**Kick-off: contest rover with an arm**

A university team enters field contests where a rover does an astronaut's chores on a mock Mars course. It fetches tools and samples and works the switches on a panel. They need a wheeled rover with an arm and a gripper. We build it to order, two a year.

**Size and mass.** The class rule is 50 kg ready to run. With the arm stowed it must roll through a 900 mm door and travel standing in a van bay 1.2 m long and 1.7 m high.

**Ground.** Dry, loose sand, dust and stones. Stones 100 mm high must pass under it. It drives at 1 m/s on the level, turns on the spot, and climbs 20 degrees with 5 kg aboard and the arm stowed.

**Arm.** It handles 5 kg out to 1 m from its base, ahead and to both sides. It picks things off the ground in front of the rover and reaches switches 1.2 m up. Objects are up to 90 mm wide and may lie at any angle.

**Duty.** A task lasts 30 minutes, with driving and arm work taking turns. Between tasks the team must be able to change a wheel or the battery with hand tools.

**Control.** The operator sits out of sight and works by radio and camera, with a view of the course and of the hand. Lights show the marshals what state the rover is in. It flies the team's flag.

**Safety.** A stop button on the outside cuts every drive. Letting the button out must not start anything. Without power, the arm holds its load and the rover stays put on the 20 degree slope.

**Money.** Aim for EUR 20,000 a rover in bought parts and outside work. Processes and suppliers are open.

---

**What 50 kg has to do**

The mass rule and the arm pull against each other. Climbing 20 degrees with 5 kg aboard takes 55 × 9.81 × sin 20° = 185 N. Sand adds about 100 N if I assume a rolling resistance of 0.2. The arm's worst case is 5 kg held level at full stretch, and that load also tries to tip the rover over its front wheels.

**Turning without steering gear**

Steered wheels would scrub less, but they need four more drives, and a wheel motor alone weighs over 1 kg. I steer by driving the two sides at different speeds. That works best with a wheelbase shorter than the track, so I take 580 by 660 mm. On firm ground with a friction of 0.7, turning on the spot asks at most 0.7 × 540 N × 0.58 m / 2 = 110 N m, or 13.3 N m a wheel.

The slope asks 285 N × 0.16 m / 4 = 11.4 N m a wheel. Each wheel gets a 14 N m, 70 rpm planetary gearmotor, which gives π × 0.32 m × 70 / 60 = 1.17 m/s. The motor lies in an axle tube that reaches into the rim. Two separate ball bearings carry the wheel, so the gearhead's shaft only turns it.

**Rough ground and low stones**

Rocking side beams would keep four wheels down without springs, but then only the tyres would soften a stone for the arm's gears. I use a short lower wishbone and two adjustable upper rods at each wheel, with 32 mm of travel. The spring is a slab of microcellular polyurethane on two guide rods, because only 42 mm is left between its clamps. Its rate is 1.4 MPa × 1,232 mm² / 46.5 mm = 37 N/mm, about 10 N/mm at the wheel.

**A frame for two a year**

A welded frame could be lighter, but it needs a fixture and cannot be shifted afterwards. At this volume and price I choose twenty lengths of 20 mm slotted aluminium profile, sawn, drilled and tapped. Brackets then find a slot anywhere.

Floor, pods, nose and tower are 1.2 mm 5052 sheet, laser cut and mostly bent, which asks for bend radii and corner reliefs. Mass settles the thickness: at 1.5 mm the floor alone, 0.226 m², would gain 0.18 kg.

Suspension brackets, the arm's housings and most wrist parts are milled from 6061, with rounded pocket corners for the cutter. Hub shafts and pivot pins are 7075. Fingers and the covers over live terminals are printed in PA12. Nothing needs a mould.

**One joint, used three times**

Reach comes first. The upper arm is 500 mm long. From the elbow to the middle of the finger pads it is 673 mm along and 86 mm across, so the arm reaches 500 + √(673² + 86²) = 1,178 mm. The 86 mm offset lets the forearm fold over the upper arm.

At that reach 5 kg asks 58 N m of the shoulder. The arm's own weight about doubles it, to an estimated 117 N m.

Linear actuators lose because the shoulder swings 165 degrees: at both ends their lever would shrink to an eighth. Plain planetary gears lose on play, since 0.1 degree is 2 mm at the hand. I take a size 25 strain wave set of 160:1 with a crossed roller output bearing, driven by a worm gearmotor: 1.3 × 160 × 0.68 = 141 N m.

The elbow needs less and could use a smaller set. The cost aim decides against that: turret, shoulder and elbow use the same cartridge and the same type of motor, so they share most spares. The price is weight at the elbow and a speed of only 7.5 degrees a second.

The worm does not lock itself. A 0.1 N m spring brake on the motor amounts to 0.1 × 30 × 160 = 480 N m at the joint.

The upper arm is a 75 mm square tube with 1.5 mm walls. Even the full 117 N m gives only 12 MPa through its screw holes, or about 37 at their edges, against a fatigue strength near 70 for 6063-T6.

**Where the arm stands**

The turret stands 210 mm ahead of the rover's middle, so the hand reaches the ground clear of the front tyres. A central turret would be steadier but would lose that 210 mm. A longer wheelbase would also help, but it adds mass and makes turning harder.

I estimate that 130 N m of forward moment at the shoulder tips the rover. The controller therefore limits it to 85 N m through the motor current. Ahead, that allows 5 kg to 0.85 m, 3 kg to 1.05 m and 2 kg at full reach.

**A hand that comes from any side**

Three wrist axes, roll, pitch and roll, complete the six. Held level, 5 kg at 388 mm from the pitch axis asks 19 N m, and about 23 with the hand. The pitch actuator is rated 33. With the hand bent sideways the forearm roll sees the same 23 against 25. That is too close for an estimate, so the moment has to be worked out from the parts' masses before release.

In the gripper a 0.25 N m motor turns an M10 screw through 22 and 48 teeth. At a quarter efficiency that pushes 570 N, or about 100 N at each finger. With a friction of 0.5 the two pads hold 100 N, twice the payload. The thread locks itself, so the grip needs no brake. Parallel links keep the pads facing each other.

**Power, stop and cables**

A 25.9 V, 20 Ah pack feeds an isolator, a 50 A fuse and two contactors in series. All drives at their rating take 42 A. The stop button drops a relay: the contactors open, the wheel drivers lose their torque and the wheel brakes set. Only a separate start button pulls it in again.

The arm's harness runs outside the links in clips and cable ties, with a loop at each joint. Wheel cables hang in loops to glands in the pod floors. The mast carries one camera, a gooseneck over the wrist the other. On top of the mast stands a light column in amber, blue and red, because lamps on a wall of the tower would face one side only. The antenna stands behind the tower.

**Building and servicing**

The order is frame, suspension corners, electrics and tower, pods and mast, then the turret on its deck plate, the arm from shoulder to gripper, its harness, the tower's back, the antenna, and last the wheels. A wheel comes off with four M6 screws. The battery lifts out after four M4 strap screws and its plug.

**Check against the brief**

- **Mass, 50 kg:** open. The estimate of 49.7 kg leaves out the two changes named at the end. The 0.3 kg margin is thin, so add them up before release and weigh the first build.
- **Door and van:** met as modelled. It is 809 mm wide over the tyre blocks, 1,004 mm long including the flag, and 1,651 mm high over the light column, which leaves 49 mm in the van. Moving the wheels may add at most 196 mm to the length.
- **100 mm stones:** met for the structure, with 119 mm under the wheel carriers and a few millimetres less at full bump. Whether the rest covers tyre squash and sinking in loose sand, and the hanging loops of the wheel cables, are to be tested.
- **Dust:** seals guard the hubs and the three large arm joints. For the wheel drivers and the power board's plugs in the open pods it isn't shown; settle before release which need a cover.
- **Speed:** met, 1.17 m/s against 1.
- **Slope and turning on the spot:** motor torque is enough while all four wheels pull alike: 11.4 N m on the slope against 14 rated, and 13.3 for the short turn against a peak of 32. On the climb the rear pair carries more, and moving the wheels forward adds to that, so its torque has to be worked out before release; grip in sand is to be tested.
- **5 kg at 1 m:** missed ahead, where 0.85 m is allowed. All four wheels must move forward under the frame until 1 m is safe; how far has to be worked out, also against tipping backward on the climb. To the sides the arm reaches it, and on the level its 117 N m stands against 55 × 9.81 × 0.33 = 178 N m; stability there is to be tested.
- **Ground and 1.2 m switches:** met. The shoulder is 535 mm up and the hand can point straight down 300 mm ahead of the tyres. At 1.2 m, with 798 mm from shoulder to wrist pitch, the level hand reaches √(798² − 665²) + 388 = 829 mm from the turret.
- **90 mm objects:** met, 106 mm between the pads.
- **30 minutes:** met. Driving at full rating takes 25.4 A, which lasts 47 minutes.
- **Wheel and battery change:** met, four screws each.
- **Radio and views:** fitted; range to be tested.
- **Lights and flag:** met. The light column starts at 1,497 mm, above the flag and the antenna, so it shows to every side.
- **Stop, and no restart:** met by the circuit.
- **Holding without power:** met at turret, shoulder, elbow and gripper. The brakes in the wrist actuators, and the wheel brakes on the slope, are to be tested. Their suppliers must first state the holding torque; the slope needs 185 N × 0.16 m / 4 = 7.4 N m a wheel.
- **Cost:** open, not costed. Bought parts and outside work must be priced against the EUR 20,000 before release. The shared joint, the slotted profile and the lack of moulds serve it.

Weak spots remain. The tipping limit is a setting, not a mechanical guard. Strain gauges on the turret column must therefore cut every arm drive but the gripper's, without the controller, so that the hand can still let go. Their trip point, and how much slope it leaves, have to be tested. A 2 g bump with 5 kg held out sideways would ask 46 N m of the forearm roll, whose peak is 44, so loads travel with the arm folded. The gripper takes 10 seconds over its full stroke. The pods are open on top, which suits dry weather only.

The model that follows does not yet have the new wheel position or the strain gauges. Both hold up its release. Whatever they add beyond the 0.3 kg that is left must come off elsewhere.

design.py (build123d, millimetres) builds the pieces and their assembly, and ends with product, the parts list, where each made piece names the folder of its shop programs. Its other words: bodies: what moves as one, the first standing still; joins: how the copies of a body hold; joints: a tree, each at 0 in the pose drawn; stops: copies that meet at the end of a range; loops: pins that close a linkage; couples: gears, screws, belts and cables; rolls: how it runs on the floor; springs: their two ends; order: each copy with the way it comes from, and how far; show: about six seconds of the product at work; along: threaded on before the wire is fixed; yearly: how many are made in a year; spec: the ratings, loads, sizes and flows of such a product; drives: what moves each axis; tools: tool points with their payload; harnesses: wires and cables with their ends, holds and runs, cut to length. Part 1 of 5:

FILE: design.py
"""Contest Mars rover: four driven wheels on double wishbones, a six-axis arm with gripper, a tower and a mast with lights."""
import math
from collections import defaultdict
from contextlib import contextmanager
from copy import deepcopy

from build123d import *


# ---------------------------------------------------------------- threads and screws
# Cap screws are class 12.9, button and countersunk screws 10.9; in metal threads they go in with medium threadlocker.
PITCH = {3: 0.5, 4: 0.7, 5: 0.8, 6: 1, 8: 1.25, 10: 1.5, 16: 1.5, 22: 1.5}
TAP_DRILL = {3: 2.5, 4: 3.3, 5: 4.2, 6: 5, 8: 6.8, 10: 8.5}
CLEAR = {3: 3.4, 4: 4.5, 5: 5.5, 6: 6.6}
COUNTERBORE = {3: (6, 3.2), 4: (7.5, 4.2), 5: (9, 5.2)}
CLINCH_HOLE = {3: 4.2, 4: 5.4}
SINK = 2.24  # ISO 10642 head, in diameters
LEAD_IN = 0.5
PRESS, BOND_GAP = 0.01, 0.03  # interference of a ground k5 bearing seat; play of a seat for retaining compound
WASHER_T, THICK_WASHER_T = 1, 2
RIVET_NUT = {3: (5, 8, 0.8, 6.9, 3.7), 4: (6, 9, 1, 8.7, 4.5)}  # hole, head, head's height, depth as set, thread
SHEET, BEND_R = 1.2, 2

# ---------------------------------------------------------------- frame of 20 x 20 profile, slot 6
PROFILE, PROFILE_R, PROFILE_CORE, CORE_THREAD = 20, 1.5, 4.2, 18
SLOT_HALF = [(3.1, 10.5), (3.1, 8.5), (6, 8.5), (6, 7), (3, 4)]
WHEELBASE, TRACK, AXLE_Z = 580, 660, 160
RAIL_Y, LOW_Z, TOP_Z = 85, 210, 340
SIDE_Y = RAIL_Y + PROFILE / 2
FLOOR_Z = LOW_Z + PROFILE / 2 + SHEET
POST_OFF = 42  # from an axle to the posts on both sides of it
AXLES_X = (WHEELBASE / 2, -WHEELBASE / 2)
POSTS_X = [x + off for x in AXLES_X for off in (POST_OFF, -POST_OFF)]
RAIL_END = POSTS_X[0] + PROFILE / 2
POST_L = TOP_Z - PROFILE / 2 - FLOOR_Z
CROSS_L = 2 * RAIL_Y - PROFILE
CROSS_X = -270
STERN_X = -RAIL_END - PROFILE / 2
BACK_X = STERN_X - PROFILE / 2
STERN_TOP, STERN_TIES_Z = 1017, (305, 321)
TIE_SUNK = 7  # a screw that ties two profiles side by side seats on the core
CROSSBAR_Z = STERN_TOP - PROFILE / 2
MAST_X, MAST_FOOT, MAST_TOP = STERN_X + PROFILE, 624, 1497
MAST_SCREWS_Z = (670, 950)
FLAG = [(10, 0), (-222, -6), (-170, -252), (10, -252)]  # from the mast's top
FLAG_T, FLAG_SCREWS = 2, (-25, -50, -225)
RECEIVER_X, RECEIVER_D, RECEIVER_Z, RECEIVER_FOOT = -58, 28, (-62, -8), 3  # the satellite receiver on the flag's upper screws
LIGHT_D, LIGHT_BASE, LIGHT_H, LIGHT_FOOT, LIGHT_SCREWS = 40, 34, 40, 3, (-40, -15)  # the column on the mast: its base, each of its three lights, its foot

# ---------------------------------------------------------------- body sheets
POD = [(194, SIDE_Y + SHEET / 2), (194, 180), (92, 225)]  # middle of the wall, front half
POD_TOP, POD_TAB_X, POD_SCREW_X, POD_R = 355, 222, 210, 6
POD_FLANGE_X, POD_FLANGE_Y = 80, 200
POD_FLOOR_SCREWS = [(-60, 210), (60, 210)]
POD_BAR, POD_BAR_L, POD_BAR_Z, POD_BAR_SCREW_X = 10, 176, 338, 80
SKIRT_Z, SKIRT_X = 318, (201, 358)
DECK_Z, DECK_T, DECK_X = TOP_Z + PROFILE / 2, 8, (140, 358)
DECK_TOP, DECK_SCREW_X = DECK_Z + DECK_T, 152
DECK_SLOT, DECK_SLOT_AT, DECK_SLIT_OFF = (54, 28), (308, -12), 29
DECK_SPARES = [(x, side * y) for x, y in ((152, 26), (152, 52), (341, 48), (348, 18)) for side in (-1, 1)]  # M4, for a payload
DECK_SKIN, DECK_POCKETS = 3, [(262, 324, -90, 90), (262, 336, -76, 76), (178, 240, 58, 90), (178, 240, -90, -58)]  # in its underside
NOSE = [(160, DECK_TOP + SHEET / 2), (377, DECK_TOP + SHEET / 2), (441, FLOOR_Z + SHEET / 2), (322, FLOOR_Z + SHEET / 2)]  # middle of the sheet
NOSE_TAB, NOSE_TAB_SCREWS = (RAIL_END + 6, 70), [(332, -55), (332, 55)]  # the lip's tab lies on the floor
NOSE_R, NOSE_HALF, NOSE_OPEN_Y, NOSE_OPEN_X = 10, SIDE_Y + 2 * SHEET, 60, 354
NOSE_WING = [(160, 90), (195, 90), (195, 181), (160, 196)]
NOSE_SCREWS = [(x, side * y) for x, y in ((172, RAIL_Y), (346, 68)) for side in (-1, 1)]
TOWER_X, TOWER_Z = -250, (355.5, 622)
TOWER_SCREWS_Z, BACK_SCREWS_Z = (370, 610), (385, 595)
TOWER_SIDE_X, TOWER_SIDE_LAP, TOWER_SIDE_SCREWS = TOWER_X - 4, 22, [(TOWER_X - 17, z) for z in (375, 488, 601)]
SWITCH_X = -311
PANEL_HOLE = 22.3  # IEC 60947-5-1 mounting hole
STOP_Z, START_Z, ISOLATOR_Z, SWITCH_DEPTH = 577, 515, 422, 36
ISOLATOR_BODY, ISOLATOR_STEM, ISOLATOR_KEY = (48, 30), 12, (12, 10)  # diameter and depth behind the panel's face; the key's shank
COMPUTER_Z, COMPUTER, PORTS_Z = 525, (164, 162, 30), 463
COMPUTER_SCREWS = [(y, z) for y in (-76, 76) for z in (493, 598)]
CONTROL_Z, CONTROL_BOARD, CONTROL_GAP = 389, (114, 60), 15
CONTROL_HOLES = [(-51, 0), (51, 0)]
TOWER_WINDOW, TOWER_WINDOW_Z, TOWER_NOTCH = (52, 22), 384, (64, 5)
ANTENNA_AT, ANTENNA_D, ANTENNA_Z = (-404, 15), 72, (327, 1444)
ANTENNA_CLAMP_H, ANTENNA_SCREW_Y, PINCH_X, PINCH_W = 18, 48, -46, 17
ANTENNA_SCREWS_Y = (ANTENNA_AT[1] - ANTENNA_SCREW_Y, ANTENNA_AT[1] + ANTENNA_SCREW_Y)
BAND_W, BAND_T, BAND_TAIL = 16, 1.5, (115, 220)  # the strap round the antenna; length and angle of its loose end
RAIL_TIE_X = 107
MAST_CAMERA_Z, MAST_CAMERA_SCREW = 1134, 20

# ---------------------------------------------------------------- units in the body
BATTERY, BATTERY_X = (210, 110, 96), 15
TRAY_H, MAT_T, TRAY_SCREWS = 30, 5, [(-80, 0), (80, 0)]
STRAP_OFF, STRAP_W, STRAP_GAP, STRAP_SCREW_Y = 85, 24, 3, 68  # a strap over each end of the pack
STRAPS_X = (BATTERY_X + STRAP_OFF, BATTERY_X - STRAP_OFF)
FOAM_T, FOAM_SQUEEZED, FOAM_BESIDE = 8, 5.5, 7.5  # the pads: free, under a strap, and at the tray's walls
TRAY_PAD_L, STRAP_PAD_L = 46, 90
STRAP_H, TRAY_HALF = SHEET + MAT_T + BATTERY[2] + FOAM_SQUEEZED, [side / 2 + FOAM_BESIDE for side in BATTERY[:2]]
WHEEL_DRIVER, WHEEL_DRIVER_AT, WHEEL_DRIVER_SCREW = (116, 42, 100), (-62, 150), 45
POWER_BOARD, POWER_AT, POWER_RISE = (124, 76), (96, -146), 60
POWER_HOLES = [(x, y) for x in (-57, 57) for y in (-33, 33)]
WHEEL_FUSES = [(-16, -6), (4, -6)]  # the pegs of their holders
POWER_STUDS = [(-46, -6), (-44, -24)]  # plus and minus
GUARD_WALL, GUARD_RISE, LEAD_GATE = 1.5, 25, 13  # the printed covers
GUARD_NOTCHES = [(-70, 51, 21.5, 45), (-70, -49.5, 7.5, 45), (-22, 18, -45, -14.5)]  # leave the board's plugs free
GUARD_HOLES = [(x, y) for x, y in POWER_HOLES if x > 0 or y < 0]
BOARD_T = 1.6
DRIVER, DRIVER_SCREWS, DRIVER_LABEL = (68, 48, 26), [(-10, -12), (26, -12)], (62, 36, 0.4)
TURRET_DRIVER_AT = (235, -15)
CONVERTER, CONVERTER_AT, NAVIGATOR, NAVIGATOR_AT = (50, 60, 22), (-318, -25), (50, 46, 20), (80, 160)
SWITCHGEAR, SWITCHGEAR_X, SWITCHGEAR_PITCH = (44, 48, 42), -195, 50  # the fuse block and the two contactors stand in a row
FUSES_AT, *CONTACTORS_AT = [(SWITCHGEAR_X, k * SWITCHGEAR_PITCH) for k in (1, 0, -1)]
STUD_OFF, STUD_L, STUD_SEAT, LUG_T, BUS_LINK_W = 15, 11, (14, 4), 1.5, 14  # M6 studs for the main leads' lugs
HOOD_EARS = [(29, 25), (-29, -25)]
UNIT_SCREW = 18  # from the middle of a small unit to its two screws
GLAND_AT, GLAND_M, GLAND_HOLE, GLAND_H, GLAND_THREAD, WHEEL_CABLE_D = (160, 135), 16, 16.2, 23, 8, 7.5

# ---------------------------------------------------------------- suspension: (outward, up) in a corner's frame
BAR_T = 16
FORK = 2 * POST_OFF - BAR_T  # between two brackets, and between two cheeks
KNUCKLE_W = FORK - 2.2  # leaves room for two bush flanges
PIVOT_Y = 109
LOWER_IN, UPPER_IN, SPRING_IN = (PIVOT_Y, 187), (PIVOT_Y, 242), (PIVOT_Y, 306)
LOWER_L, UPPER_L, SPRING_L = 81, 74, 106
LOWER_RISE, UPPER_RISE, SPRING_RISE = 4, 7, -27
DROOP, SWING, HEEL, HEEL_W = -5, 15, (20, 12), 20  # the wishbone's travel; the heel behind its pivot that stops it on the rail
BUMP_AT, BUMP_D, BUMP_L = 25, 12, FORK - 0.2  # where along the wishbone the bump sleeve meets it
PIN_D, PIN_HOLE, PIN_PLAY, BUSH_OD = 8, 8.03, 0.04, 10
PIN_SPAN, PIN_END, PIN_GROOVE = FORK + 2 * BAR_T + 0.2, 2.8, (6, 0.8)  # groove for DIN 6799 6
BRACKET_FACE, BRACKET_SEAT, EAR_R = 110, 100, 9
BRACKET_SCREWS_Z, BRACKET_SPARE_Z = (LOW_Z, 286), (262, 273)
BRACKET_TONGUE = (1.2, 34, 5.6)  # stands in the post's slot on the floor sheet, so a pair of brackets is level
WISHBONE_T = 15
CLAMP_T, CLAMP_L, CLAMP_SCREW_AT, CLAMP_SCREWS_X = 20, 32, 23, (-21, 0, 21)
CLAMP_POCKET, CLAMP_POCKET_AT, CLAMP_SKIN = (44, 23), 5, 4.5  # in the underside, between the bushes
SLAB_W, SLAB_T, SLAB_FREE, SLAB_HOLE = 64, 20, 46.5, 5.5
GUIDE_T, GUIDE_L, GUIDE_X, GUIDE_ROD, GUIDE_ROD_AT = 10, 20, 10.5, (5, 75), 8.5
ROD_EYE, ROD_EYE_W, ROD_BALL, ROD_BALL_W, ROD_STUD = 24, 9, 15.9, 12, 34
ROD_NECK, ROD_THREAD_AT, JAM_NUT_T = 8.8, 17, 4  # ISO 12240-4 K M8: the thread starts behind the neck
SLEEVE_D, SLEEVE_AT = 15, ROD_THREAD_AT + 1 + JAM_NUT_T  # the link can be locked from 72 to 80 long
SLEEVE_L = UPPER_L - 2 * SLEEVE_AT
CHEEK_EDGE = [(214, 214), (216, 232), (216, 270), (193, 270), (184, 261), (173, 260), (173, 243), (184, 232)]
CHEEK_POCKET, CHEEK_WEB = [(185, 200), (201, 200), (201, 250), (192, 250), (187, 243)], 2.5
CARRIER_Y, CARRIER_T, CARRIER_TOP, CARRIER_SCREWS_Z, CARRIER_HOLE = 201, 12, 244, (216, 238), 6.1
CARRIER_WINDOW, CARRIER_WINDOW_AT = (38, 42), 57

# ---------------------------------------------------------------- wheel drive, measured outward from the middle plane
AXLE_OD, AXLE_ID, AXLE_FLANGE, AXLE_PILOT, AXLE_PCD, AXLE_SCREWS = 56, 53, 79, 56, 71, 6
AXLE_Y, AXLE_FLANGE_T, AXLE_BAY, AXLE_LAND = (CARRIER_Y + CARRIER_T, 321), 9, 9.5, 4.5
MOTOR_D, MOTOR_L, MOTOR_FACE, MOTOR_PILOT, MOTOR_PCD, MOTOR_SHAFT = 52, 114, 316, 32, 44, 14
MOTOR_SHAFT_L, MOTOR_KEY_X, MOTOR_GLAND = 41, 4, (-12, 10)  # the cable's gland: below the axis, length
HUB_BEARING, HUB_BEARINGS_Y, HUB_GROOVE, SPACER_RIB = (25, 42, 9), (331, 355), 23.9, (41.4, 3)  # 6905
HOUSING_OD, HOUSING_FLANGE_T, HOUSING_END, SEAL_Y, SEAL_SEAT = 49, 11, 374, 367, 30
HOUSING_EAR_T, HOUSING_BAY = 7, 8
HUB_START, HUB_FLANGE, HUB_FLANGE_T, HUB_PILOT, HUB_PCD, HUB_PHASE = 326, 63, 8, 14, 51, 60
WHEEL_KEY, WHEEL_KEY_Y, KEYWAY_TO, HUB_BORE_L = (5, 28), 341, 9.3, 32  # DIN 6885: 43 MPa on its flank at 14 N m, 99 at the peak
HUB_HOLLOW, HUB_CAP = 20, (22, 5)  # the shaft is hollow behind its keyway, and closed by a cap
RIM_SEAT, RIM_FLANGE, RIM_HALF, RIM_WALL, RIM_LIPS = 152, 180, 54, 1.5, (4, 2.5)  # 6 inch tyre seat
RIM_WEB_ID, RIM_WEBS, RIM_PCD, RIM_SCREWS, VALVE_HOLE = 127, (7, 3), 137, 6, 8.5
RIM_BAY, RIM_LAND = 9, 6
DISC_T, DISC_PCD, DISC_SCREWS = 2.5, 166, 16
HUB_FACE = TRACK / 2 + RIM_HALF
BEAD = RIM_HALF - RIM_LIPS[0]
CARCASS = [(154, 15), (149, 44), (144, 57), (136, 66), (125, 70.5), (115, 70.5), (114, 71.7), (112, 71.7), (111, 70), (102, 66), (94, 57),
           (91, BEAD), (RIM_SEAT / 2, BEAD), (RIM_SEAT / 2, 41), (94, 42), (108, 64), (130, 62), (145, 42), (149, 15)]  # (radius, z) of one half
TREAD = [(AXLE_Z, -10), (AXLE_Z, 17), (154, 49), (143, 64), (138, 59), (146, 44), (151, 15), (151, -10)]
LUGS = 15
LONG_LUG = [(-40, -7), (-26, -5), (8, 22), (28, 46), (32, 58), (19, 58), (14, 47), (-2, 29), (-36, 3)]
SHORT_LUG = [(-14, 24), (-2, 26), (18, 48), (21, 58), (10, 58), (6, 48)]

# ---------------------------------------------------------------- arm
TURRET_X, SHOULDER_Z, UPPER_ARM, UPPER_ARM_RISE, FOREARM_DROP = 210, 535, 500, 19, 16.5
FOREARM_OFFSET, PITCH_X = 86, 285
# Joint cartridge, measured from the plate's inner face toward the output; strain wave size 25
WAVE_RATIO, WAVE_OD, WAVE_PCD, WAVE_SCREWS, SPLINE_W, CUP_D, CUP_L, CUP_PCD, CUP_SCREWS = 160, 85, 75, 8, 10, 63.5, 32, 30, 8
OUTPUT_Z, OUTPUT_PCD, OUTPUT_PILOT, OUTPUT_SCREWS, WEB, RECESS_D = 39, 54, 44, 8, 9, 87
INPUT_BEARING, WAVE_BORE, WAVE_HUB, SHAFT_END_D, SHAFT_FLAT = (15, 24, 5), 11, (1.5, 18), 8, 3.5
INPUT_SEAL, INPUT_SEAL_Z = (15, 21, 3), -8.3
O_RING, O_RING_ROOM, PLATE_RING, SPLINE_PILOT = 1, (1.6, 0.75), 66, 68  # cord; width and depth of its grooves; bores of the two rings
KEY, KEY_L, WAVE_KEY_X, QUILL_IN = 4, 14, 3, 14  # DIN 6885 and the floor of its seat; the shaft's length in the worm wheel
PILOT_PLAY, WAVE_RIM, WORM_PILOT = 0.02, 2, (INPUT_SEAL[1], 1.5)  # a rim centres the circular spline on the input bearing, a pilot the gearmotor
WORM_BOX, WORM_T, WORM_GRIP, WORM_SOCKET = (-20, 32, -20, 28), 40, 29, (25, 4, 50)
WORM_CAN_AT, WORM_CAN, WORM_BRAKE = (WORM_BOX[1] - 6, 9, WORM_T / 2), (37, 78), (32, 14)  # the motor, and the brake on its tail
WORM_SCREWS = [(x, y) for x in (-13, 13) for y in (-13, 13)]
PLATE_Y, PLATE_T, PLATE_R, PLATE_HALF, PLATE_L, PLATE_DISH = -66, 10, WAVE_OD / 2 + WAVE_RIM, 39, 140, (34, 1.5)
TURRET_Z = DECK_Z + PLATE_T
SHELF_AT, SHELF_T, SHELF_HOLE, SHELF_FOOT, SHELF_FOOT_T = 48, 10, 46, 22, 12
SHELF_SCREWS = [(x, down) for down in (5, 17) for x in (-20, 0, 20)]  # hold the plate on the shelf's foot
SHELF_DOWELS, DOWEL = [(x, 15) for x in (-31, 31)], (6, 20)  # carry the joint's torque
ENCODER_AT, ENCODER_BOX, ENCODER_WALL, ENCODER_PCD, ENCODER_L = 100, (45, 43, 36), 4, 28, 38
ENCODER_SCREWS = [(x, y) for x in (-14, 14) for y in (-30, 30)]
PULLEY_D, PULLEY_L, PULLEY_Z, PULLEY_ROOT, BELT_D, BELTS_Z, PULLEY_SCREW_Z = 24, 24, -74, 20, 3, (5, 14), 20
COLLAR_OD, COLLAR_ID, COLLAR_H, COLLAR_PCD, COLLAR_SCREWS, COLLAR_GAP = 104, 2 * PLATE_R + 0.2, 24, 97, 12, 7
TURRET_SWING, COLLAR_LUG, COLUMN_LUG = 170, 6.5, 4.5  # two lugs in the gap over the collar end the swing
COLUMN, COLUMN_FLANGE_T, COLUMN_SCREWS = 74, 3, [(x, y) for x in (-31.5, 31.5) for y in (-31.5, 31.5)]
COLUMN_BORE, COLUMN_BORE_R, COLUMN_REGISTER, DRAIN_D = 68, 22, 2, 4
COLUMN_SKIRT = TURRET_Z + OUTPUT_Z - DECK_TOP - COLLAR_H - COLLAR_GAP
COLUMN_H = SHOULDER_Z - SHELF_AT - SHELF_T - TURRET_Z - OUTPUT_Z
HOUSING_R, SHOULDER_PLUGS_AT, SHOULDER_PLUG_Y, ELBOW_PLUGS = 46, 220, 21, [(-13, 55), (-13, 110)]  # screws blank the housings' spare threads
ARM_TUBE, FORE_TUBE, TUBE_WALL, ARM_TUBE_R, FORE_TUBE_R, SPIGOT_PLAY = 75, 70, 1.5, 2, 5, 0.2
ARM_TUBE_X = (67, UPPER_ARM - SHELF_AT - SHELF_T)
ARM_SPIGOT, FORE_SPIGOT = (side - 2 * TUBE_WALL - SPIGOT_PLAY for side in (ARM_TUBE, FORE_TUBE))  # each is milled to its tube's measured bore
SHOULDER_DRIVER_X = 290
SPIGOT_L, SPIGOT_LEAD, TUBE_SCREWS_AT, TUBE_SCREW_Y = 40, 1, (9, 31), 20
OUTPUT_Y, NEAR_Y, COVER_Y = PLATE_Y + OUTPUT_Z, -ARM_TUBE / 2, ARM_SPIGOT / 2
HOUSING_WALL, ROOM_R, COVER_BOSS_R = 3, 9, 4
SHOULDER_EDGE, SHOULDER_COVER_SCREWS = 1, [(-29, 29), (-29, -29), (58, 34), (58, -34)]
ELBOW_OUTLINE = [(-27, 0), (42, 0), (42, 122), (18, 128), (-27, 122)]
ELBOW_COVER_SCREWS = [(-29.5, -29.5), (29.5, -29.5), (-23, 118), (38, 118)]
FORE_TUBE_X = (42, 164)
FORE_SPIGOT_L, FORE_SCREWS_AT, FORE_SCREW_Z = 32, (14, 26), 25
ELBOW_DRIVER_AT, GRIP_DRIVER_AT = (78, 18), (-80, 25)  # on the forearm; on the wrist housing
SERVO, SERVO_L, SERVO_R, SERVO_SEAT, SERVO_SOCKET_AT, SERVO_PORT = 54, 100, 6, 54.4, 72, 22
SERVO_SCREWS = [(y, z) for y in (-22, 22) for z in (-22, 22)]
HORN_D, HORN_L, HORN_PCD, HORN_SCREWS, HORN_PILOT, HORN_THREAD = 36, 8, 28, 8, 20, 11
ROLL_X, ROLL_BEARING, ROLL_PCD, ROLL_HOLES, ROLL_SUNK = 168, (20, 70, 12), (28, 57), 6, (6.5, 3.3)  # RU42 pattern
ROLL_SETBACK, COUPLING_FLANGE, COUPLING_SQUARE, COUPLING_IN = 7, (38, 6), 15, 8.5  # the servo turns the wrist by a coupling through the bearing
# Wrist, measured from the pitch axis
WRIST_BACK = ROLL_X + ROLL_BEARING[2] - PITCH_X
WRIST_R, WRIST_HALF, WRIST_FLOOR, WRIST_STEP_X, WRIST_TOP, WRIST_BASE = 33, 29, -22, -42, 36, 9
WRIST_COVER_SCREWS = [(x, z) for x in (-92, -50) for z in (-32.5, 32.5)]
PITCH_D, PITCH_CASE, PITCH_BEARING, PITCH_SOCKET_X = 70, (88, 56), (12, 21, 5), -58  # the gear's head, and the motor's case behind it
PITCH_SCREWS = [(x, side * z) for x, z in ((19, 19), (-19, 19), (-35, 19)) for side in (-1, 1)]
PITCH_HORN, PITCH_HORN_PCD, WRIST_WALLS_X = 44, 34, -21
STUB_FLANGE, STUB_T, STUB_PCD = 28, 3, 20.5
YOKE_Y, YOKE_T, YOKE_R, YOKE_SCREWS = 30, 6, 22, [(43, z) for z in (-14, 0, 14)]
BLOCK_X, BLOCK_HALF, HAND_SERVO_X, BLOCK_PLUG = (36, 58, 70), 35, 50, (64, -YOKE_Y - YOKE_T, 20)
HAND_X = HAND_SERVO_X + SERVO_L + HORN_L
STALK_D, STALK_AT, STALK_STUD, STALK_IN, STALK_TOP_IN, STALK_FERRULE = 8, (64, 15), 6, 7, 12, (11, 11)
STALK_FEEDS, STALK_BENDS, STALK_R = (33, 24, 48), (18, -25), 60
EYE_AT, EYE_TILT, EYE_D = (44, 68), 33, 22  # the camera, from the stalk's tip
EYE_PINCH_Y, EYE_PINCH_W = 19, 8

# ---------------------------------------------------------------- gripper, measured from the roll servo's horn
HAND_R, HUMP = 34, (18, 50)
FLANGE_X, BASE_X, GEAR_ROOM_X, TONGUE_X = (-6, 12), 30, (6, 21), 44
BASE_SCREWS = [(-21, 21), (21, 21), (-21, -21), (21, -21)]
GEAR_MODULE, PINION_TEETH, WHEEL_TEETH, GEAR_X, BACKLASH, WHEEL_HOLE = 1, 22, 48, (14, 20), 0.08, 10
GRIP_MOTOR_Z = GEAR_MODULE * (PINION_TEETH + WHEEL_TEETH) / 2
GRIP_MOTOR_X, GRIP_MOTOR_D, GRIP_MOTOR_SCREW = 25, 25, 8.5
SCREW_D, SCREW_X, SCREW_THREAD_X, SCREW_NECK, SCREW_BEARING = 10, (7, 109), (60, 102), 7.8, (8, 22, 7)
CROSS_PIN, GEAR_PIN_X = (3, 16), 10.5
JAW_PLATE_Z, JAW_PLATE_T, JAW_PLATE_SCREWS = 16, 4.8, [(37, -17), (37, 17)]
JAW_TOP = JAW_PLATE_Z + JAW_PLATE_T
JAW_PLAY, PIVOT_D = 0.1, 5
OUTER_ROOT, INNER_ROOT, JAW_LINK, LINK_W = (83, 39), (99, 13), 58, 12
LINK_POCKET, LINK_WEB = (42, 26), 2.5  # in the outer link's inner side
CRANK_L, CRANK_ANGLE, JAW_SWING = 24, -118, (-2.9, 60)
NUT_L, NUT_HALF, NUT_WING, NUT_WING_T = 14, 8, 23, 12
FINGER = [(150, 8), (175, 5), (263, 5), (263, 10), (233, 27), (181, 35), (165, 42), (141, 46), (136, 34)]
FINGER_HALF, FINGER_STEP_X, PAD_X, PAD_T = 25, 172, (200, 260), 2
FINGER_ROOM = [(176, 0), (197, 0), (197, 9), (255, 9), (232, 23), (197, 28), (176, 28)]

# ---------------------------------------------------------------- what holds the arm's harness
CLIP_W, CLIP_T, CLIP_LEG = 10, 1.2, 8
WING_CLIP, SHELF_CLIP, ARM_CLIPS, HAND_CLIP_X = (178, 152), (-13, 47), [(160, 11), (394, 11)], 21
TIE_W, TIE_T = 4.8, 1.3
ELBOW_TIE_X, ELBOW_TIE_LEAN, ELBOW_TIE_Z, ELBOW_BUNDLE = 45, 21, (-1, 82.8), (50, 8.5)  # the bundle: height, diameter
WRIST_TIES_X, WRIST_BUNDLE = (43, 52), (0, 6)

X, Y, Z = Vector(1, 0, 0), Vector(0, 1, 0), Vector(0, 0, 1)
ON_BASE, HANGING = (Align.CENTER, Align.CENTER, Align.MIN), (Align.CENTER, Align.CENTER, Align.MAX)
CUT = Mode.SUBTRACT


# ================================================================ features that many pieces share
def reach(start, length, angle):
    return start[0] + length * math.cos(math.radians(angle)), start[1] + length * math.sin(math.radians(angle))


LOWER_OUT, UPPER_OUT = reach(LOWER_IN, LOWER_L, LOWER_RISE), reach(UPPER_IN, UPPER_L, UPPER_RISE)
SPRING_OUT = reach(SPRING_IN, SPRING_L, SPRING_RISE)
BUMP_PIN = reach(reach(LOWER_IN, BUMP_AT, LOWER_RISE + SWING), (WISHBONE_T + BUMP_D) / 2, LOWER_RISE + SWING + 90)
HEEL_H = LOW_Z - PROFILE / 2 - reach(LOWER_IN, -HEEL[0], LOWER_RISE + DROOP)[1]
CRANK_PIN = reach(OUTER_ROOT, CRANK_L, CRANK_ANGLE)
STROKE = [round(reach(OUTER_ROOT, CRANK_L, CRANK_ANGLE + swing)[0] - CRANK_PIN[0], 2) for swing in JAW_SWING]
STOP_PIN_X = CRANK_PIN[0] + STROKE[1] + (NUT_L + CROSS_PIN[0]) / 2


def at(origin, z=Z, x=None):
    """A place whose z axis looks along z."""
    return Plane(origin, x_dir=x if x is not None else (Y if abs(Vector(z).X) > 0.9 else X), z_dir=z).location


def bolt_circle(pcd, count, level=0, axis="z", start=0):
    spots = [reach((0, 0), pcd / 2, start + 360 * k / count) for k in range(count)]
    return [{"x": (level, a, b), "y": (a, level, b), "z": (a, b, level)}[axis] for a, b in spots]


def output_circle(level, axis="z"):
    return bolt_circle(OUTPUT_PCD, OUTPUT_SCREWS, level, axis, 180 / OUTPUT_SCREWS)


def across(y):
    """The XZ plane at y; a negative extrusion from it runs toward +y."""
    return Plane.XZ.offset(-y)


def polygon(points, mode=Mode.ADD):
    turn = sum(a[0] * b[1] - a[1] * b[0] for a, b in zip(points, [*points[1:], points[0]]))
    return Polygon(*(points if turn > 0 else points[::-1]), align=None, mode=mode)


def block(x0, x1, y0, y1, z0, z1, mode=Mode.ADD):
    with Locations(((x0 + x1) / 2, (y0 + y1) / 2, (z0 + z1) / 2)):
        Box(abs(x1 - x0), abs(y1 - y0), abs(z1 - z0), mode=mode)


def boss(points, normal, d, height):
    with Locations(*[at(p, normal) for p in points]):
        Cylinder(d / 2, height, align=ON_BASE)


def holes(points, normal, d, depth, lead_in=0):
    """Holes into a face that looks along normal."""
    with Locations(*[at(p, normal) for p in points]):
        Cylinder(d / 2, depth, align=HANGING, mode=CUT)
        if lead_in:
            Cone(d / 2, d / 2 + lead_in, lead_in, align=HANGING, mode=CUT)


def tapped(points, normal, m, depth):
    """Blind threads, drilled three pitches deeper."""
    holes(points, normal, m, depth)
    holes(points, normal, TAP_DRILL[m], depth + 3 * PITCH[m])


def countersunk(points, normal, m, depth):
    holes(points, normal, CLEAR[m], depth, (SINK * m - CLEAR[m]) / 2)


def counterbored(points, normal, m, depth, sunk=None):
    holes(points, normal, CLEAR[m], depth)
    holes(points, normal, COUNTERBORE[m][0], sunk or COUNTERBORE[m][1])


def turned(profile):
    """Revolves a half section of (diameter, z) points about z."""
    with BuildSketch(Plane.XZ) as half:
        polygon([(d / 2, z) for d, z in profile])
    revolve(half.sketch, Axis.Z)


def corners_near(sketch, points):
    return [sketch.vertices().sort_by_distance((*p, 0))[0] for p in points]


def scallops(edge, depth, pcd, count, land, z0, z1):
    """Bays milled into a flange or web from its free diameter, between the screws; land is what stays round each screw's axis."""
    r = edge / 2
    gap = math.degrees(math.acos((r**2 + pcd**2 / 4 - (depth + land)**2) / (r * pcd)))
    with BuildSketch(Plane.XY.offset(z0)) as bays:
        with PolarLocations(0, count):
            SlotArc(Edge.make_circle(r, start_angle=gap, end_angle=360 / count - gap), 2 * depth)
    extrude(bays.sketch, z1 - z0, dir=Z, mode=CUT)


def bent_strip(line, plane, radius=BEND_R):
    """The section of a sheet whose middle follows line."""
    points = [Vector(p) for p in line]
    ways = [(b - a).normalized() for a, b in zip(points, points[1:])]
    pairs = list(zip([ways[0], *ways], [*ways, ways[-1]]))
    mitres = [Z.cross(a + b) * (SHEET / 2 / (1 + a.dot(b))) for a, b in pairs]
    left, right = ([tuple(p + m * side)[:2] for p, m in zip(points, mitres)] for side in (1, -1))
    with BuildSketch(plane) as strip:
        polygon(right + left[::-1])
        for k, (a, b) in list(enumerate(pairs))[1:-1]:
            inner, outer = (left[k], right[k]) if a.cross(b).Z > 0 else (right[k], left[k])
            fillet(corners_near(strip, [inner]), radius)
            fillet(corners_near(strip, [outer]), radius + SHEET)
    return strip.sketch


def profile_section(plane=Plane.XY):
    with BuildSketch(plane) as section:
        RectangleRounded(PROFILE, PROFILE, PROFILE_R)
        Circle(PROFILE_CORE / 2, mode=CUT)
        with PolarLocations(0, 4):
            polygon(SLOT_HALF + [(-a, b) for a, b in SLOT_HALF[::-1]], CUT)
    return section.sketch


def gear_section(teeth, z):
    """Involute spur teeth of 20 degrees, one of them on +x."""
    pitch = GEAR_MODULE * teeth / 2
    base, tip, root = pitch * math.cos(math.radians(20)), pitch + GEAR_MODULE, pitch - 1.25 * GEAR_MODULE

    def involute(r):
        roll = math.acos(min(base / r, 1))
        return math.tan(roll) - roll

    def flank(r, tooth, side):
        half = (math.pi * GEAR_MODULE / 2 - BACKLASH) / (2 * pitch) + involute(pitch) - involute(r)
        return reach((0, 0), r, 360 * tooth / teeth + side * math.degrees(half))

    with BuildSketch(Plane.XY.offset(z)) as section:
        with BuildLine():
            for k in range(teeth):
                for side in (-1, 1):
                    if root < base:
                        Line(flank(root, k, side), flank(base, k, side))
                    ThreePointArc(*[flank(r, k, side) for r in (max(root, base), pitch, tip)])
                RadiusArc(flank(tip, k, 1), flank(tip, k, -1), tip)
                Line(flank(root, k, 1), flank(root, k + 1, -1))
        make_face()
    return section.sketch


# ================================================================ frame and body
def make_bottom_rail():
    with BuildPart() as rail:
        extrude(profile_section(Plane.YZ.offset(BACK_X)), RAIL_END - BACK_X)
        holes([(x, 0, PROFILE / 2) for x in (*POSTS_X, STERN_X)], Z, CLEAR[5], PROFILE)
        holes([(x, PROFILE / 2, 0) for x in AXLES_X], Y, CLEAR[5], PROFILE)
    return rail.part


def make_top_rail():
    with BuildPart() as rail:
        extrude(profile_section(Plane.YZ.offset(-RAIL_END)), 2 * RAIL_END)
        holes([(x, 0, PROFILE / 2) for x in POSTS_X], Z, CLEAR[5], PROFILE)
        holes([(CROSS_X, PROFILE / 2, 0)], Y, CLEAR[5], PROFILE)
    return rail.part


def tapped_profile(length):
    with BuildPart() as bar:
        extrude(profile_section(), length)
        holes([(0, 0, length)], Z, 5, CORE_THREAD)
        holes([(0, 0, 0)], -Z, 5, CORE_THREAD)
    return bar.part


def make_post():
    return tapped_profile(POST_L)


def make_cross_member():
    return tapped_profile(CROSS_L)


def make_stern_post():
    with BuildPart() as post:
        extrude(profile_section(), STERN_TOP - FLOOR_Z)
        holes([(0, 0, 0)], -Z, 5, CORE_THREAD)
        holes([(0, PROFILE / 2, z - FLOOR_Z) for z in (TOP_Z, CROSSBAR_Z)], Y, CLEAR[5], PROFILE)
        counterbored([(-PROFILE / 2, 0, z - FLOOR_Z) for z in STERN_TIES_Z], -X, 5, PROFILE, TIE_SUNK)
    return post.part


def make_mast():
    with BuildPart() as mast:
        extrude(profile_section(), MAST_TOP - MAST_FOOT)
        counterbored([(PROFILE / 2, 0, z - MAST_FOOT) for z in MAST_SCREWS_Z], X, 5, PROFILE, TIE_SUNK)
    return mast.part


def make_flag():
    with BuildPart() as flag:
        with BuildSketch() as outline:
            polygon(FLAG)
            fillet(outline.vertices(), 2)
        extrude(amount=FLAG_T)
        holes([(0, y, FLAG_T) for y in FLAG_SCREWS], Z, CLEAR[5], FLAG_T)
    return flag.part


def unit_screws(centre, off=UNIT_SCREW):
    return [(centre[0], centre[1] + side * off) for side in (-1, 1)]


def wheel_driver_screws(side):
    return [(WHEEL_DRIVER_AT[0] + end * WHEEL_DRIVER_SCREW, side * WHEEL_DRIVER_AT[1]) for end in (-1, 1)]


POWER_POSTS = [(POWER_AT[0] + x, POWER_AT[1] + y) for x, y in POWER_HOLES]
TURRET_DRIVER_SCREWS = [(TURRET_DRIVER_AT[0] - x, TURRET_DRIVER_AT[1] - y) for x, y in DRIVER_SCREWS]
HOOD_POSTS = [(SWITCHGEAR_X + x, y) for x, y in HOOD_EARS]
STRAP_SCREWS = [p for x in STRAPS_X for p in unit_screws((x, 0), STRAP_SCREW_Y)]
GLANDS = [(a * GLAND_AT[0], b * GLAND_AT[1]) for a in (1, -1) for b in (1, -1)]
FLOOR_NUTS = [*[(x, side * y) for x, y in POD_FLOOR_SCREWS for side in (-1, 1)], *[(BATTERY_X + x, y) for x, y in TRAY_SCREWS], *STRAP_SCREWS]


def make_floor():
    pod = [(POD[0][0] + SHEET / 2, SIDE_Y), *[(x + SHEET / 2, y + SHEET / 2) for x, y in POD[1:]]]
    half = [(RAIL_END, SIDE_Y), *pod, *[(-x, y) for x, y in pod[::-1]], (BACK_X, SIDE_Y)]
    units = [p for c in (*CONTACTORS_AT, FUSES_AT, CONVERTER_AT, NAVIGATOR_AT) for p in unit_screws(c)]
    patterns = {
        CLEAR[5]: [(x, y) for x in (*POSTS_X, STERN_X) for y in (-RAIL_Y, RAIL_Y)],
        CLEAR[4]: units + wheel_driver_screws(1) + wheel_driver_screws(-1) + NOSE_TAB_SCREWS,
        CLEAR[3]: POWER_POSTS + HOOD_POSTS,
        CLINCH_HOLE[4]: FLOOR_NUTS,
        CLINCH_HOLE[3]: TURRET_DRIVER_SCREWS,
        GLAND_HOLE: GLANDS,
    }
    with BuildPart() as floor:
        with BuildSketch() as outline:
            polygon(half + [(x, -y) for x, y in half[::-1]])
            fillet([v for v in outline.vertices() if abs(v.X) > POD_TAB_X], 2)
            fillet([v for v in outline.vertices() if abs(v.X) < POD_TAB_X], POD_R + SHEET)
            for d, points in patterns.items():
                with Locations(*points):
                    Circle(d / 2, mode=CUT)
        extrude(amount=SHEET)
    return floor.part


def make_pod_wall():
    half, wall_y = [(POD_TAB_X, POD[0][1]), *POD], POD[-1][1]
    flange = [(POD_FLANGE_Y, SHEET / 2), (wall_y, SHEET / 2), (wall_y, 10)]
    with BuildPart() as wall:
        extrude(bent_strip(half + [(-x, y) for x, y in half[::-1]], Plane.XY, POD_R), POD_TOP - FLOOR_Z)
        block(-POD_FLANGE_X - 3, POD_FLANGE_X + 3, wall_y - SHEET, wall_y + SHEET, 0, 6, CUT)  # bend reliefs
        extrude(bent_strip(flange, Plane.YZ), POD_FLANGE_X, both=True)
        holes([(x, y, SHEET) for x, y in POD_FLOOR_SCREWS], Z, CLEAR[4], SHEET)
        holes([(end * POD_SCREW_X, SIDE_Y + SHEET, TOP_Z - FLOOR_Z) for end in (-1, 1)], Y, CLEAR[5], SHEET)
        holes([(end * POD_BAR_SCREW_X, wall_y + SHEET / 2, POD_BAR_Z - FLOOR_Z) for end in (-1, 1)], Y, CLEAR[5], SHEET)
    return wall.part


def make_pod_bar():
    """Stiffens the rim of the open pod."""
    with BuildPart() as bar:
        Box(POD_BAR_L, POD_BAR, POD_BAR)
        holes([(end * POD_BAR_SCREW_X, POD_BAR / 2, 0) for end in (-1, 1)], Y, 5, POD_BAR)
    return bar.part


def make_side_strip():
    with BuildPart() as strip:
        with BuildSketch() as outline:
            polygon([(x, z - TOP_Z) for x, z in ((BACK_X, SKIRT_Z), (-POD_TAB_X - 1, SKIRT_Z), (-POD_TAB_X - 1, DECK_Z), (BACK_X, DECK_Z))])
            fillet(outline.vertices(), 2)
        extrude(amount=SHEET)
        holes([(x, 0, SHEET) for x in (STERN_X, CROSS_X)], Z, CLEAR[5], SHEET)
    return strip.part


def make_nose():
    top_z, skirt_y = NOSE[0][1], NOSE_HALF - SHEET / 2
    with BuildPart() as nose:
        extrude(bent_strip(NOSE, Plane.XZ, NOSE_R), NOSE_HALF, both=True)
        for side in (-1, 1):
            block(NOSE_WING[1][0], SKIRT_X[1] + 3, side * (NOSE_HALF - 6), side * NOSE_HALF, DECK_TOP, DECK_TOP + SHEET, CUT)  # bend reliefs
            skirt = [(side * RAIL_Y, top_z), (side * skirt_y, top_z), (side * skirt_y, SKIRT_Z)]
            extrude(bent_strip(skirt, Plane.YZ.offset(SKIRT_X[0])), SKIRT_X[1] - SKIRT_X[0])
            block(NOSE[-1][0], NOSE_TAB[0], side * NOSE_TAB[1], side * NOSE_HALF, FLOOR_Z, FLOOR_Z + SHEET, CUT)
            with BuildSketch(Plane.XY.offset(DECK_TOP)) as wing:
                polygon([(x, side * y) for x, y in NOSE_WING])
                fillet([v for v in wing.vertices() if abs(v.Y) > NOSE_HALF], 3)
            extrude(amount=SHEET)
            holes([(POD_SCREW_X, side * NOSE_HALF, TOP_Z)], Y * side, CLEAR[5], SHEET)
        with BuildSketch(Plane.XY.offset(DECK_TOP)):
            with Locations((NOSE[0][0], 0)):
                RectangleRounded(2 * (NOSE_OPEN_X - NOSE[0][0]), 2 * NOSE_OPEN_Y, 2)
            with Locations(*NOSE_SCREWS):
                Circle(CLEAR[3] / 2)
        extrude(amount=SHEET, mode=CUT)
        holes([(*WING_CLIP, DECK_TOP + SHEET), *[(x, y, FLOOR_Z + SHEET) for x, y in NOSE_TAB_SCREWS]], Z, CLINCH_HOLE[4], SHEET)
    return nose.part


def collar_circle(level):
    return bolt_circle(COLLAR_PCD, COLLAR_SCREWS, level, start=180 / COLLAR_SCREWS)


def make_deck_plate():
    """The turret's axis is the origin, the raised seat of its cartridge z = 0."""
    top = DECK_TOP - TURRET_Z
    with BuildPart() as deck:
        with BuildSketch(Plane.XY.offset(top)):
            with Locations((sum(DECK_X) / 2 - TURRET_X, 0)):
                RectangleRounded(DECK_X[1] - DECK_X[0], 2 * SIDE_Y - 1, 4)
            with Locations((DECK_SLOT_AT[0] - TURRET_X, DECK_SLOT_AT[1])):
                SlotOverall(*DECK_SLOT, mode=CUT)
                with GridLocations(0, 2 * DECK_SLIT_OFF, 1, 2):
                    SlotOverall(DECK_SLOT[0], 4, mode=CUT)
        extrude(amount=-DECK_T)
        with BuildSketch(Plane.XY.offset(top - DECK_SKIN)):
            for x0, x1, y0, y1 in DECK_POCKETS:
                with Locations((x0 - TURRET_X, y0)):
                    RectangleRounded(x1 - x0, y1 - y0, 7, align=Align.MIN)
        extrude(amount=-DECK_T, mode=CUT)
        cartridge_seat()
        holes([(0, 0, -PLATE_T)], -Z, INPUT_SEAL[1] + PILOT_PLAY, 1, 0.3)
        holes([(x, y, 0) for x, y in WORM_SCREWS], Z, 4, PLATE_T)
        holes([(x - TURRET_X, y, top) for x, y in DECK_SPARES], Z, 4, DECK_T)
        countersunk([(x - TURRET_X, y, top) for x in POSTS_X[:2] for y in (-RAIL_Y, RAIL_Y)], Z, 5, DECK_T)
        counterbored([(DECK_SCREW_X - TURRET_X, y, top) for y in (-RAIL_Y, RAIL_Y)], Z, 5, DECK_T)
        holes([(x - TURRET_X, y, top) for x, y in NOSE_SCREWS] + collar_circle(top), Z, 3, DECK_T)
    return deck.part


def make_tower_front():
    x, y, top, lap = TOWER_X - SHEET / 2, SIDE_Y + SHEET / 2, TOWER_Z[1] - SHEET / 2, TOWER_SIDE_X - TOWER_SIDE_LAP
    with BuildPart() as tower:
        extrude(bent_strip([(lap, SHEET - y), (x, SHEET - y), (x, y), (BACK_X - SHEET, y)], Plane.XY.offset(TOWER_Z[0])), TOWER_Z[1] - TOWER_Z[0])
        block(TOWER_X - 6, TOWER_X, -NOSE_HALF, NOSE_HALF, top - 5, TOWER_Z[1], CUT)  # corner reliefs
        block(lap, TOWER_X, -NOSE_HALF, 0, top - 5, TOWER_Z[1], CUT)
        extrude(bent_strip([(x, top - 10), (x, top), (TOWER_X - 12, top)], Plane.XZ), SIDE_Y - 6, both=True)
        block(1 - RAIL_END, TOWER_X - 6, 0.5 - SIDE_Y, SIDE_Y - 0.5, TOWER_Z[1] - SHEET, TOWER_Z[1])
        holes([(STERN_X, SIDE_Y + SHEET, z) for z in TOWER_SCREWS_Z], Y, CLEAR[5], SHEET)
        holes([(a, -SIDE_Y, z) for a, z in TOWER_SIDE_SCREWS], -Y, CLINCH_HOLE[3], SHEET)
        holes([(SWITCH_X, SIDE_Y + SHEET, z) for z in (STOP_Z, START_Z, ISOLATOR_Z)], Y, PANEL_HOLE, SHEET)
        holes([(TOWER_X, *p) for p in COMPUTER_SCREWS], X, CLEAR[5], SHEET)
        holes([(TOWER_X, a, CONTROL_Z + b) for a, b in CONTROL_HOLES], X, CLEAR[3], SHEET)
        with BuildSketch(Plane.YZ.offset(TOWER_X)):
            with Locations((0, TOWER_WINDOW_Z)):
                RectangleRounded(*TOWER_WINDOW, 2)
            with Locations((0, TOWER_Z[0])):
                RectangleRounded(TOWER_NOTCH[0], 2 * TOWER_NOTCH[1], 2)
        extrude(amount=-SHEET, mode=CUT)
    return tower.part


def make_tower_side():
    face = -SIDE_Y - SHEET
    with BuildPart() as panel:
        block(BACK_X - SHEET, TOWER_SIDE_X, face, -SIDE_Y, *TOWER_Z)
        fillet(panel.edges().filter_by(Axis.Y), 2)
        holes([(STERN_X, face, z) for z in TOWER_SCREWS_Z], -Y, CLEAR[5], SHEET)
        holes([(x, face, z) for x, z in TOWER_SIDE_SCREWS], -Y, CLEAR[3], SHEET)
    return panel.part


def make_tower_back():
    x, z = BACK_X - SHEET / 2, TOWER_Z[1] - SHEET / 2
    with BuildPart() as back:  # the lip leaves a cable gap beside each post
        extrude(bent_strip([(x, TOWER_Z[0]), (x, z), (-RAIL_END, z)], Plane.XZ), CROSS_L / 2 - 9, both=True)
        block(BACK_X - SHEET, BACK_X, 0.5 - SIDE_Y, SIDE_Y - 0.5, TOWER_Z[0], TOWER_Z[1] - 6)
        holes([(BACK_X - SHEET, y, z) for y in (-RAIL_Y, RAIL_Y) for z in BACK_SCREWS_Z], -X, CLEAR[5], SHEET)
    return back.part


def make_antenna_clamp():
    foot_x = BACK_X - ANTENNA_AT[0]
    with BuildPart() as clamp:
        with BuildSketch():
            Circle(ANTENNA_D / 2 + 4)
            with Locations((foot_x - 2.5, 0)):
                Rectangle(5, 2 * ANTENNA_SCREW_Y + 16)
            with Locations((foot_x - 12, 0)):
                Rectangle(20, 56)
            with Locations((PINCH_X + 2, 0)):
                Rectangle(18, PINCH_W)
                Rectangle(24, 2, mode=CUT)
            Circle(ANTENNA_D / 2 + 0.1, mode=CUT)
        extrude(amount=ANTENNA_CLAMP_H / 2, both=True)
        holes([(foot_x, side * ANTENNA_SCREW_Y, 0) for side in (-1, 1)], X, CLEAR[5], 5)
        holes([(PINCH_X, PINCH_W / 2, 0)], Y, CLEAR[4], PINCH_W)
    return clamp.part


def make_battery_tray():
    x, y = (half + SHEET / 2 for half in TRAY_HALF)
    side_x = STRAP_OFF - STRAP_W
    with BuildPart() as tray:
        extrude(bent_strip([(-x, TRAY_H), (-x, SHEET / 2), (x, SHEET / 2), (x, TRAY_H)], Plane.XZ), BATTERY[1] / 2 - 4, both=True)
        extrude(bent_strip([(-y, TRAY_H), (-y, SHEET / 2), (y, SHEET / 2), (y, TRAY_H)], Plane.YZ), side_x, both=True)
        holes([(a, b, SHEET) for a, b in TRAY_SCREWS], Z, CLEAR[4], SHEET)
    return tray.part


def make_battery_mat():
    with BuildPart() as mat:
        with BuildSketch():
            RectangleRounded(BATTERY[0] - 14, BATTERY[1] - 14, 5)
            with Locations(*TRAY_SCREWS):
                Circle(6, mode=CUT)
        extrude(amount=MAT_T)
    return mat.part


def make_battery_strap():
    y, top = BATTERY[1] / 2 + STRAP_GAP + SHEET / 2, STRAP_H + SHEET / 2
    half = [(STRAP_SCREW_Y + 6.5, SHEET / 2), (y, SHEET / 2), (y, top)]
    with BuildPart() as strap:
        extrude(bent_strip(half + [(-a, b) for a, b in half[::-1]], Plane.YZ), STRAP_W / 2, both=True)
        holes([(0, side * STRAP_SCREW_Y, SHEET) for side in (-1, 1)], Z, CLEAR[4], SHEET)
    return strap.part


def make_battery_pad(length):
    with BuildPart() as pad:
        with BuildSketch():
            RectangleRounded(STRAP_W, length, 3)
        extrude(amount=FOAM_T)
    return pad.part


def bare_board(size, mounting, pegs=()):
    with BuildPart() as board:
        with BuildSketch():
            Rectangle(*size)
            with Locations(*mounting):
                Circle(1.6, mode=CUT)
        extrude(amount=BOARD_T)
        for peg in pegs:
            holes([(*peg, BOARD_T)], Z, 2.4, BOARD_T)
    return board.part


def make_power_board():
    return bare_board(POWER_BOARD, POWER_HOLES, WHEEL_FUSES)


def make_control_board():
    return bare_board(CONTROL_BOARD, CONTROL_HOLES)

def make_board_cover():
    """A roof over the power board's studs and fuses, with a cell for each stud; the board's top is z = 0."""
    length, width = (side + 1 for side in POWER_BOARD)
    (_, plus), (end, minus) = POWER_STUDS
    with BuildPart() as cover:
        with BuildSketch(Plane.XY.offset(-BOARD_T)):
            RectangleRounded(length + 2 * GUARD_WALL, width + 2 * GUARD_WALL, GUARD_WALL)
        extrude(amount=BOARD_T + GUARD_RISE + GUARD_WALL)
        block(-length / 2, length / 2, -width / 2, width / 2, -BOARD_T, GUARD_RISE, CUT)
        for y in ((plus + minus) / 2, top := plus + (plus - minus) / 2 - 1):
            block(-length / 2, end + 12, y - GUARD_WALL / 2, y + GUARD_WALL / 2, 0.5, GUARD_RISE)
        block(end + 12 - GUARD_WALL, end + 12, -width / 2, top, 0.5, GUARD_RISE)
        for y in (plus, minus):
            block(-length, -length / 2, y - LEAD_GATE / 2, y + LEAD_GATE / 2, -BOARD_T, GUARD_RISE - 7, CUT)
        for notch in GUARD_NOTCHES:
            block(*notch, -BOARD_T, GUARD_RISE + GUARD_WALL, CUT)
        holes([(x, y, GUARD_RISE) for x, y in GUARD_HOLES], -Z, CLEAR[3], GUARD_WALL)
    return cover.part


def make_terminal_cover():
    """A hood over the studs and links of the fuse block and the contactors; the floor is z = 0."""
    width, length, low = SWITCHGEAR[0], SWITCHGEAR[1] + 2 * SWITCHGEAR_PITCH, SWITCHGEAR[2] + 0.5
    with BuildPart() as hood:
        with BuildSketch(Plane.XY.offset(low)):
            RectangleRounded(width + 2 * GUARD_WALL, length + 2 * GUARD_WALL, 3)
        extrude(amount=POWER_RISE + GUARD_WALL - low)
        with BuildSketch(Plane.XY.offset(POWER_RISE)):
            with Locations(*[(x * 0.8, y) for x, y in HOOD_EARS]):
                SlotOverall(22, 14)
        extrude(amount=GUARD_WALL)
        block(-width / 2, width / 2, -length / 2, length / 2, low, POWER_RISE, CUT)
        for side in (-1, 1):
            y = side * (SWITCHGEAR_PITCH + STUD_OFF)
            block(0, -side * width, y - LEAD_GATE / 2, y + LEAD_GATE / 2, low, low + LEAD_GATE, CUT)
        holes([(x, y, POWER_RISE) for x, y in HOOD_EARS], -Z, CLEAR[3], GUARD_WALL)
    return hood.part


def make_bus_link():
    span = SWITCHGEAR_PITCH - 2 * STUD_OFF
    with BuildPart() as link:
        with BuildSketch():
            SlotCenterToCenter(span, BUS_LINK_W, rotation=90)
        extrude(amount=LUG_T)
        holes([(0, side * span / 2, LUG_T) for side in (-1, 1)], Z, CLEAR[6], LUG_T)
    return link.part


# ================================================================ suspension
def make_suspension_bracket():
    """Drawn flat: x is outward and y is up, as in the corner's frame."""
    tip, top = BUMP_PIN[0] + EAR_R, LOW_Z + EAR_R
    with BuildPart() as bracket:
        with BuildSketch() as outline:
            polygon([(SIDE_Y, LOW_Z - 12), (PIVOT_Y - 7, LOWER_IN[1] - 5), reach(LOWER_IN, EAR_R, -45), (tip, BUMP_PIN[1] - 5), (tip, top), (BRACKET_FACE, top),
                     (BRACKET_FACE, SPRING_IN[1]), (PIVOT_Y, SPRING_IN[1] + EAR_R), (SIDE_Y, SPRING_IN[1] + EAR_R)])
            with Locations(LOWER_IN, UPPER_IN, SPRING_IN):
                Circle(EAR_R)
            fillet([v for v in outline.vertices() if abs(v.X - BRACKET_FACE) < 0.01], 4.5)
            fillet(corners_near(outline, [(tip, top)]), 3)
        extrude(amount=BAR_T / 2, both=True)
        with Locations((SIDE_Y, FLOOR_Z)):
            Box(*BRACKET_TONGUE, align=(Align.MAX, Align.MIN, Align.CENTER))
        holes([(*p, BAR_T / 2) for p in (LOWER_IN, SPRING_IN, BUMP_PIN)], Z, PIN_HOLE, BAR_T, LEAD_IN)
        holes([(*UPPER_IN, BAR_T / 2)], Z, 8, BAR_T)
        counterbored([(tip, z, 0) for z in BRACKET_SCREWS_Z], X, 5, tip - SIDE_Y, tip - BRACKET_SEAT)
        holes([(BRACKET_FACE, z, 0) for z in BRACKET_SPARE_Z], X, CLEAR[5], BRACKET_FACE - SIDE_Y)
    return bracket.part


def make_upright_cheek():
    with BuildPart() as cheek:
        with BuildSketch() as outline:
            with BuildLine():
                eye = ThreePointArc(*[reach(LOWER_OUT, EAR_R - 1, angle) for angle in (177, 250, 326)])
                Polyline(eye @ 1, *CHEEK_EDGE, eye @ 0)
            make_face()
            fillet(corners_near(outline, CHEEK_EDGE[:1] + CHEEK_EDGE[4:]), 7)
        extrude(amount=BAR_T / 2, both=True)
        with BuildSketch(Plane.XY.offset(CHEEK_WEB - BAR_T / 2)) as pocket:
            polygon(CHEEK_POCKET)
            fillet(pocket.vertices(), 4.5)
        extrude(amount=BAR_T, mode=CUT)
        holes([(*p, BAR_T / 2) for p in (LOWER_OUT, SPRING_OUT)], Z, PIN_HOLE, BAR_T, LEAD_IN)
        holes([(*UPPER_OUT, BAR_T / 2)], Z, 8, BAR_T)
        holes([(CARRIER_Y + CARRIER_T / 2, z, BAR_T / 2) for z in CARRIER_SCREWS_Z], Z, CARRIER_HOLE, BAR_T)
    return cheek.part


def bush_seats(y):
    for end in (-1, 1):
        holes([(end * KNUCKLE_W / 2, y, 0)], X * end, BUSH_OD, KNUCKLE_W / 2, LEAD_IN)


def make_wishbone():
    with BuildPart() as wishbone:
        with BuildSketch() as outline:
            with Locations((0, LOWER_L / 2)):
                RectangleRounded(KNUCKLE_W, LOWER_L + WISHBONE_T, 1)
                RectangleRounded(KNUCKLE_W - 16, LOWER_L - WISHBONE_T - 2, 10, mode=CUT)
            with Locations((0, -HEEL[0] / 2)):
                Rectangle(HEEL_W, HEEL[0])
            fillet(corners_near(outline, [(side * HEEL_W / 2, -WISHBONE_T / 2) for side in (-1, 1)]), 9)
        extrude(amount=WISHBONE_T / 2, both=True)
        block(-HEEL_W / 2, HEEL_W / 2, -HEEL[0], -HEEL[1], 0, HEEL_H)
        bush_seats(0)
        bush_seats(LOWER_L)
    return wishbone.part


def make_spring_clamp():
    with BuildPart() as clamp:
        with BuildSketch(Plane.YZ):
            Circle(CLAMP_T / 2)
            Rectangle(CLAMP_L, CLAMP_T, align=(Align.MIN, Align.CENTER))
            with Locations((CLAMP_L, 0)):
                SlotCenterToCenter(2 * GUIDE_L, GUIDE_T, mode=CUT)
        extrude(amount=KNUCKLE_W / 2, both=True)
        with BuildSketch(Plane.XY.offset(CLAMP_T / 2 - CLAMP_SKIN)):
            with Locations((0, CLAMP_POCKET_AT)):
                RectangleRounded(*CLAMP_POCKET, 4.5)
        extrude(amount=-CLAMP_T, mode=CUT)
        bush_seats(0)
        holes([(x, CLAMP_SCREW_AT, CLAMP_T / 2) for x in CLAMP_SCREWS_X], Z, 4, CLAMP_T)
        countersunk([(x, CLAMP_SCREW_AT, CLAMP_T / 2) for x in CLAMP_SCREWS_X], Z, 4, CLAMP_T / 2)
    return clamp.part


def make_spring_slab():
    """Microcellular polyurethane of 350 kg/m3 and 1.4 MPa, squeezed along y on two guide rods: 37 N/mm, which is 10 N/mm at the wheel.
    It is drawn free. The rover's weight shortens it to the 42 between the clamps, and takes 8 of the wheel's 32 mm of travel."""
    with BuildPart() as slab:
        Box(SLAB_W, SLAB_FREE, SLAB_T)
        holes([(side * GUIDE_X, SLAB_FREE / 2, 0) for side in (-1, 1)], Y, SLAB_HOLE, SLAB_FREE)
    return slab.part


def make_guide_block():
    """Screwed into a spring clamp: one guide rod is pressed into it, and the other clamp's rod slides in it."""
    with BuildPart() as guide:
        with Locations((0, CLAMP_L - GUIDE_L / 2)):
            Box(SLAB_W, GUIDE_L, GUIDE_T - 0.04)
        holes([(GUIDE_X, CLAMP_L, 0)], Y, GUIDE_ROD[0] - 0.03, GUIDE_L, LEAD_IN)
        holes([(-GUIDE_X, CLAMP_L, 0)], Y, GUIDE_ROD[0] + 0.1, GUIDE_L, LEAD_IN)
        holes([(x, CLAMP_SCREW_AT, GUIDE_T / 2) for x in CLAMP_SCREWS_X], Z, 4.2, GUIDE_T)
    return guide.part
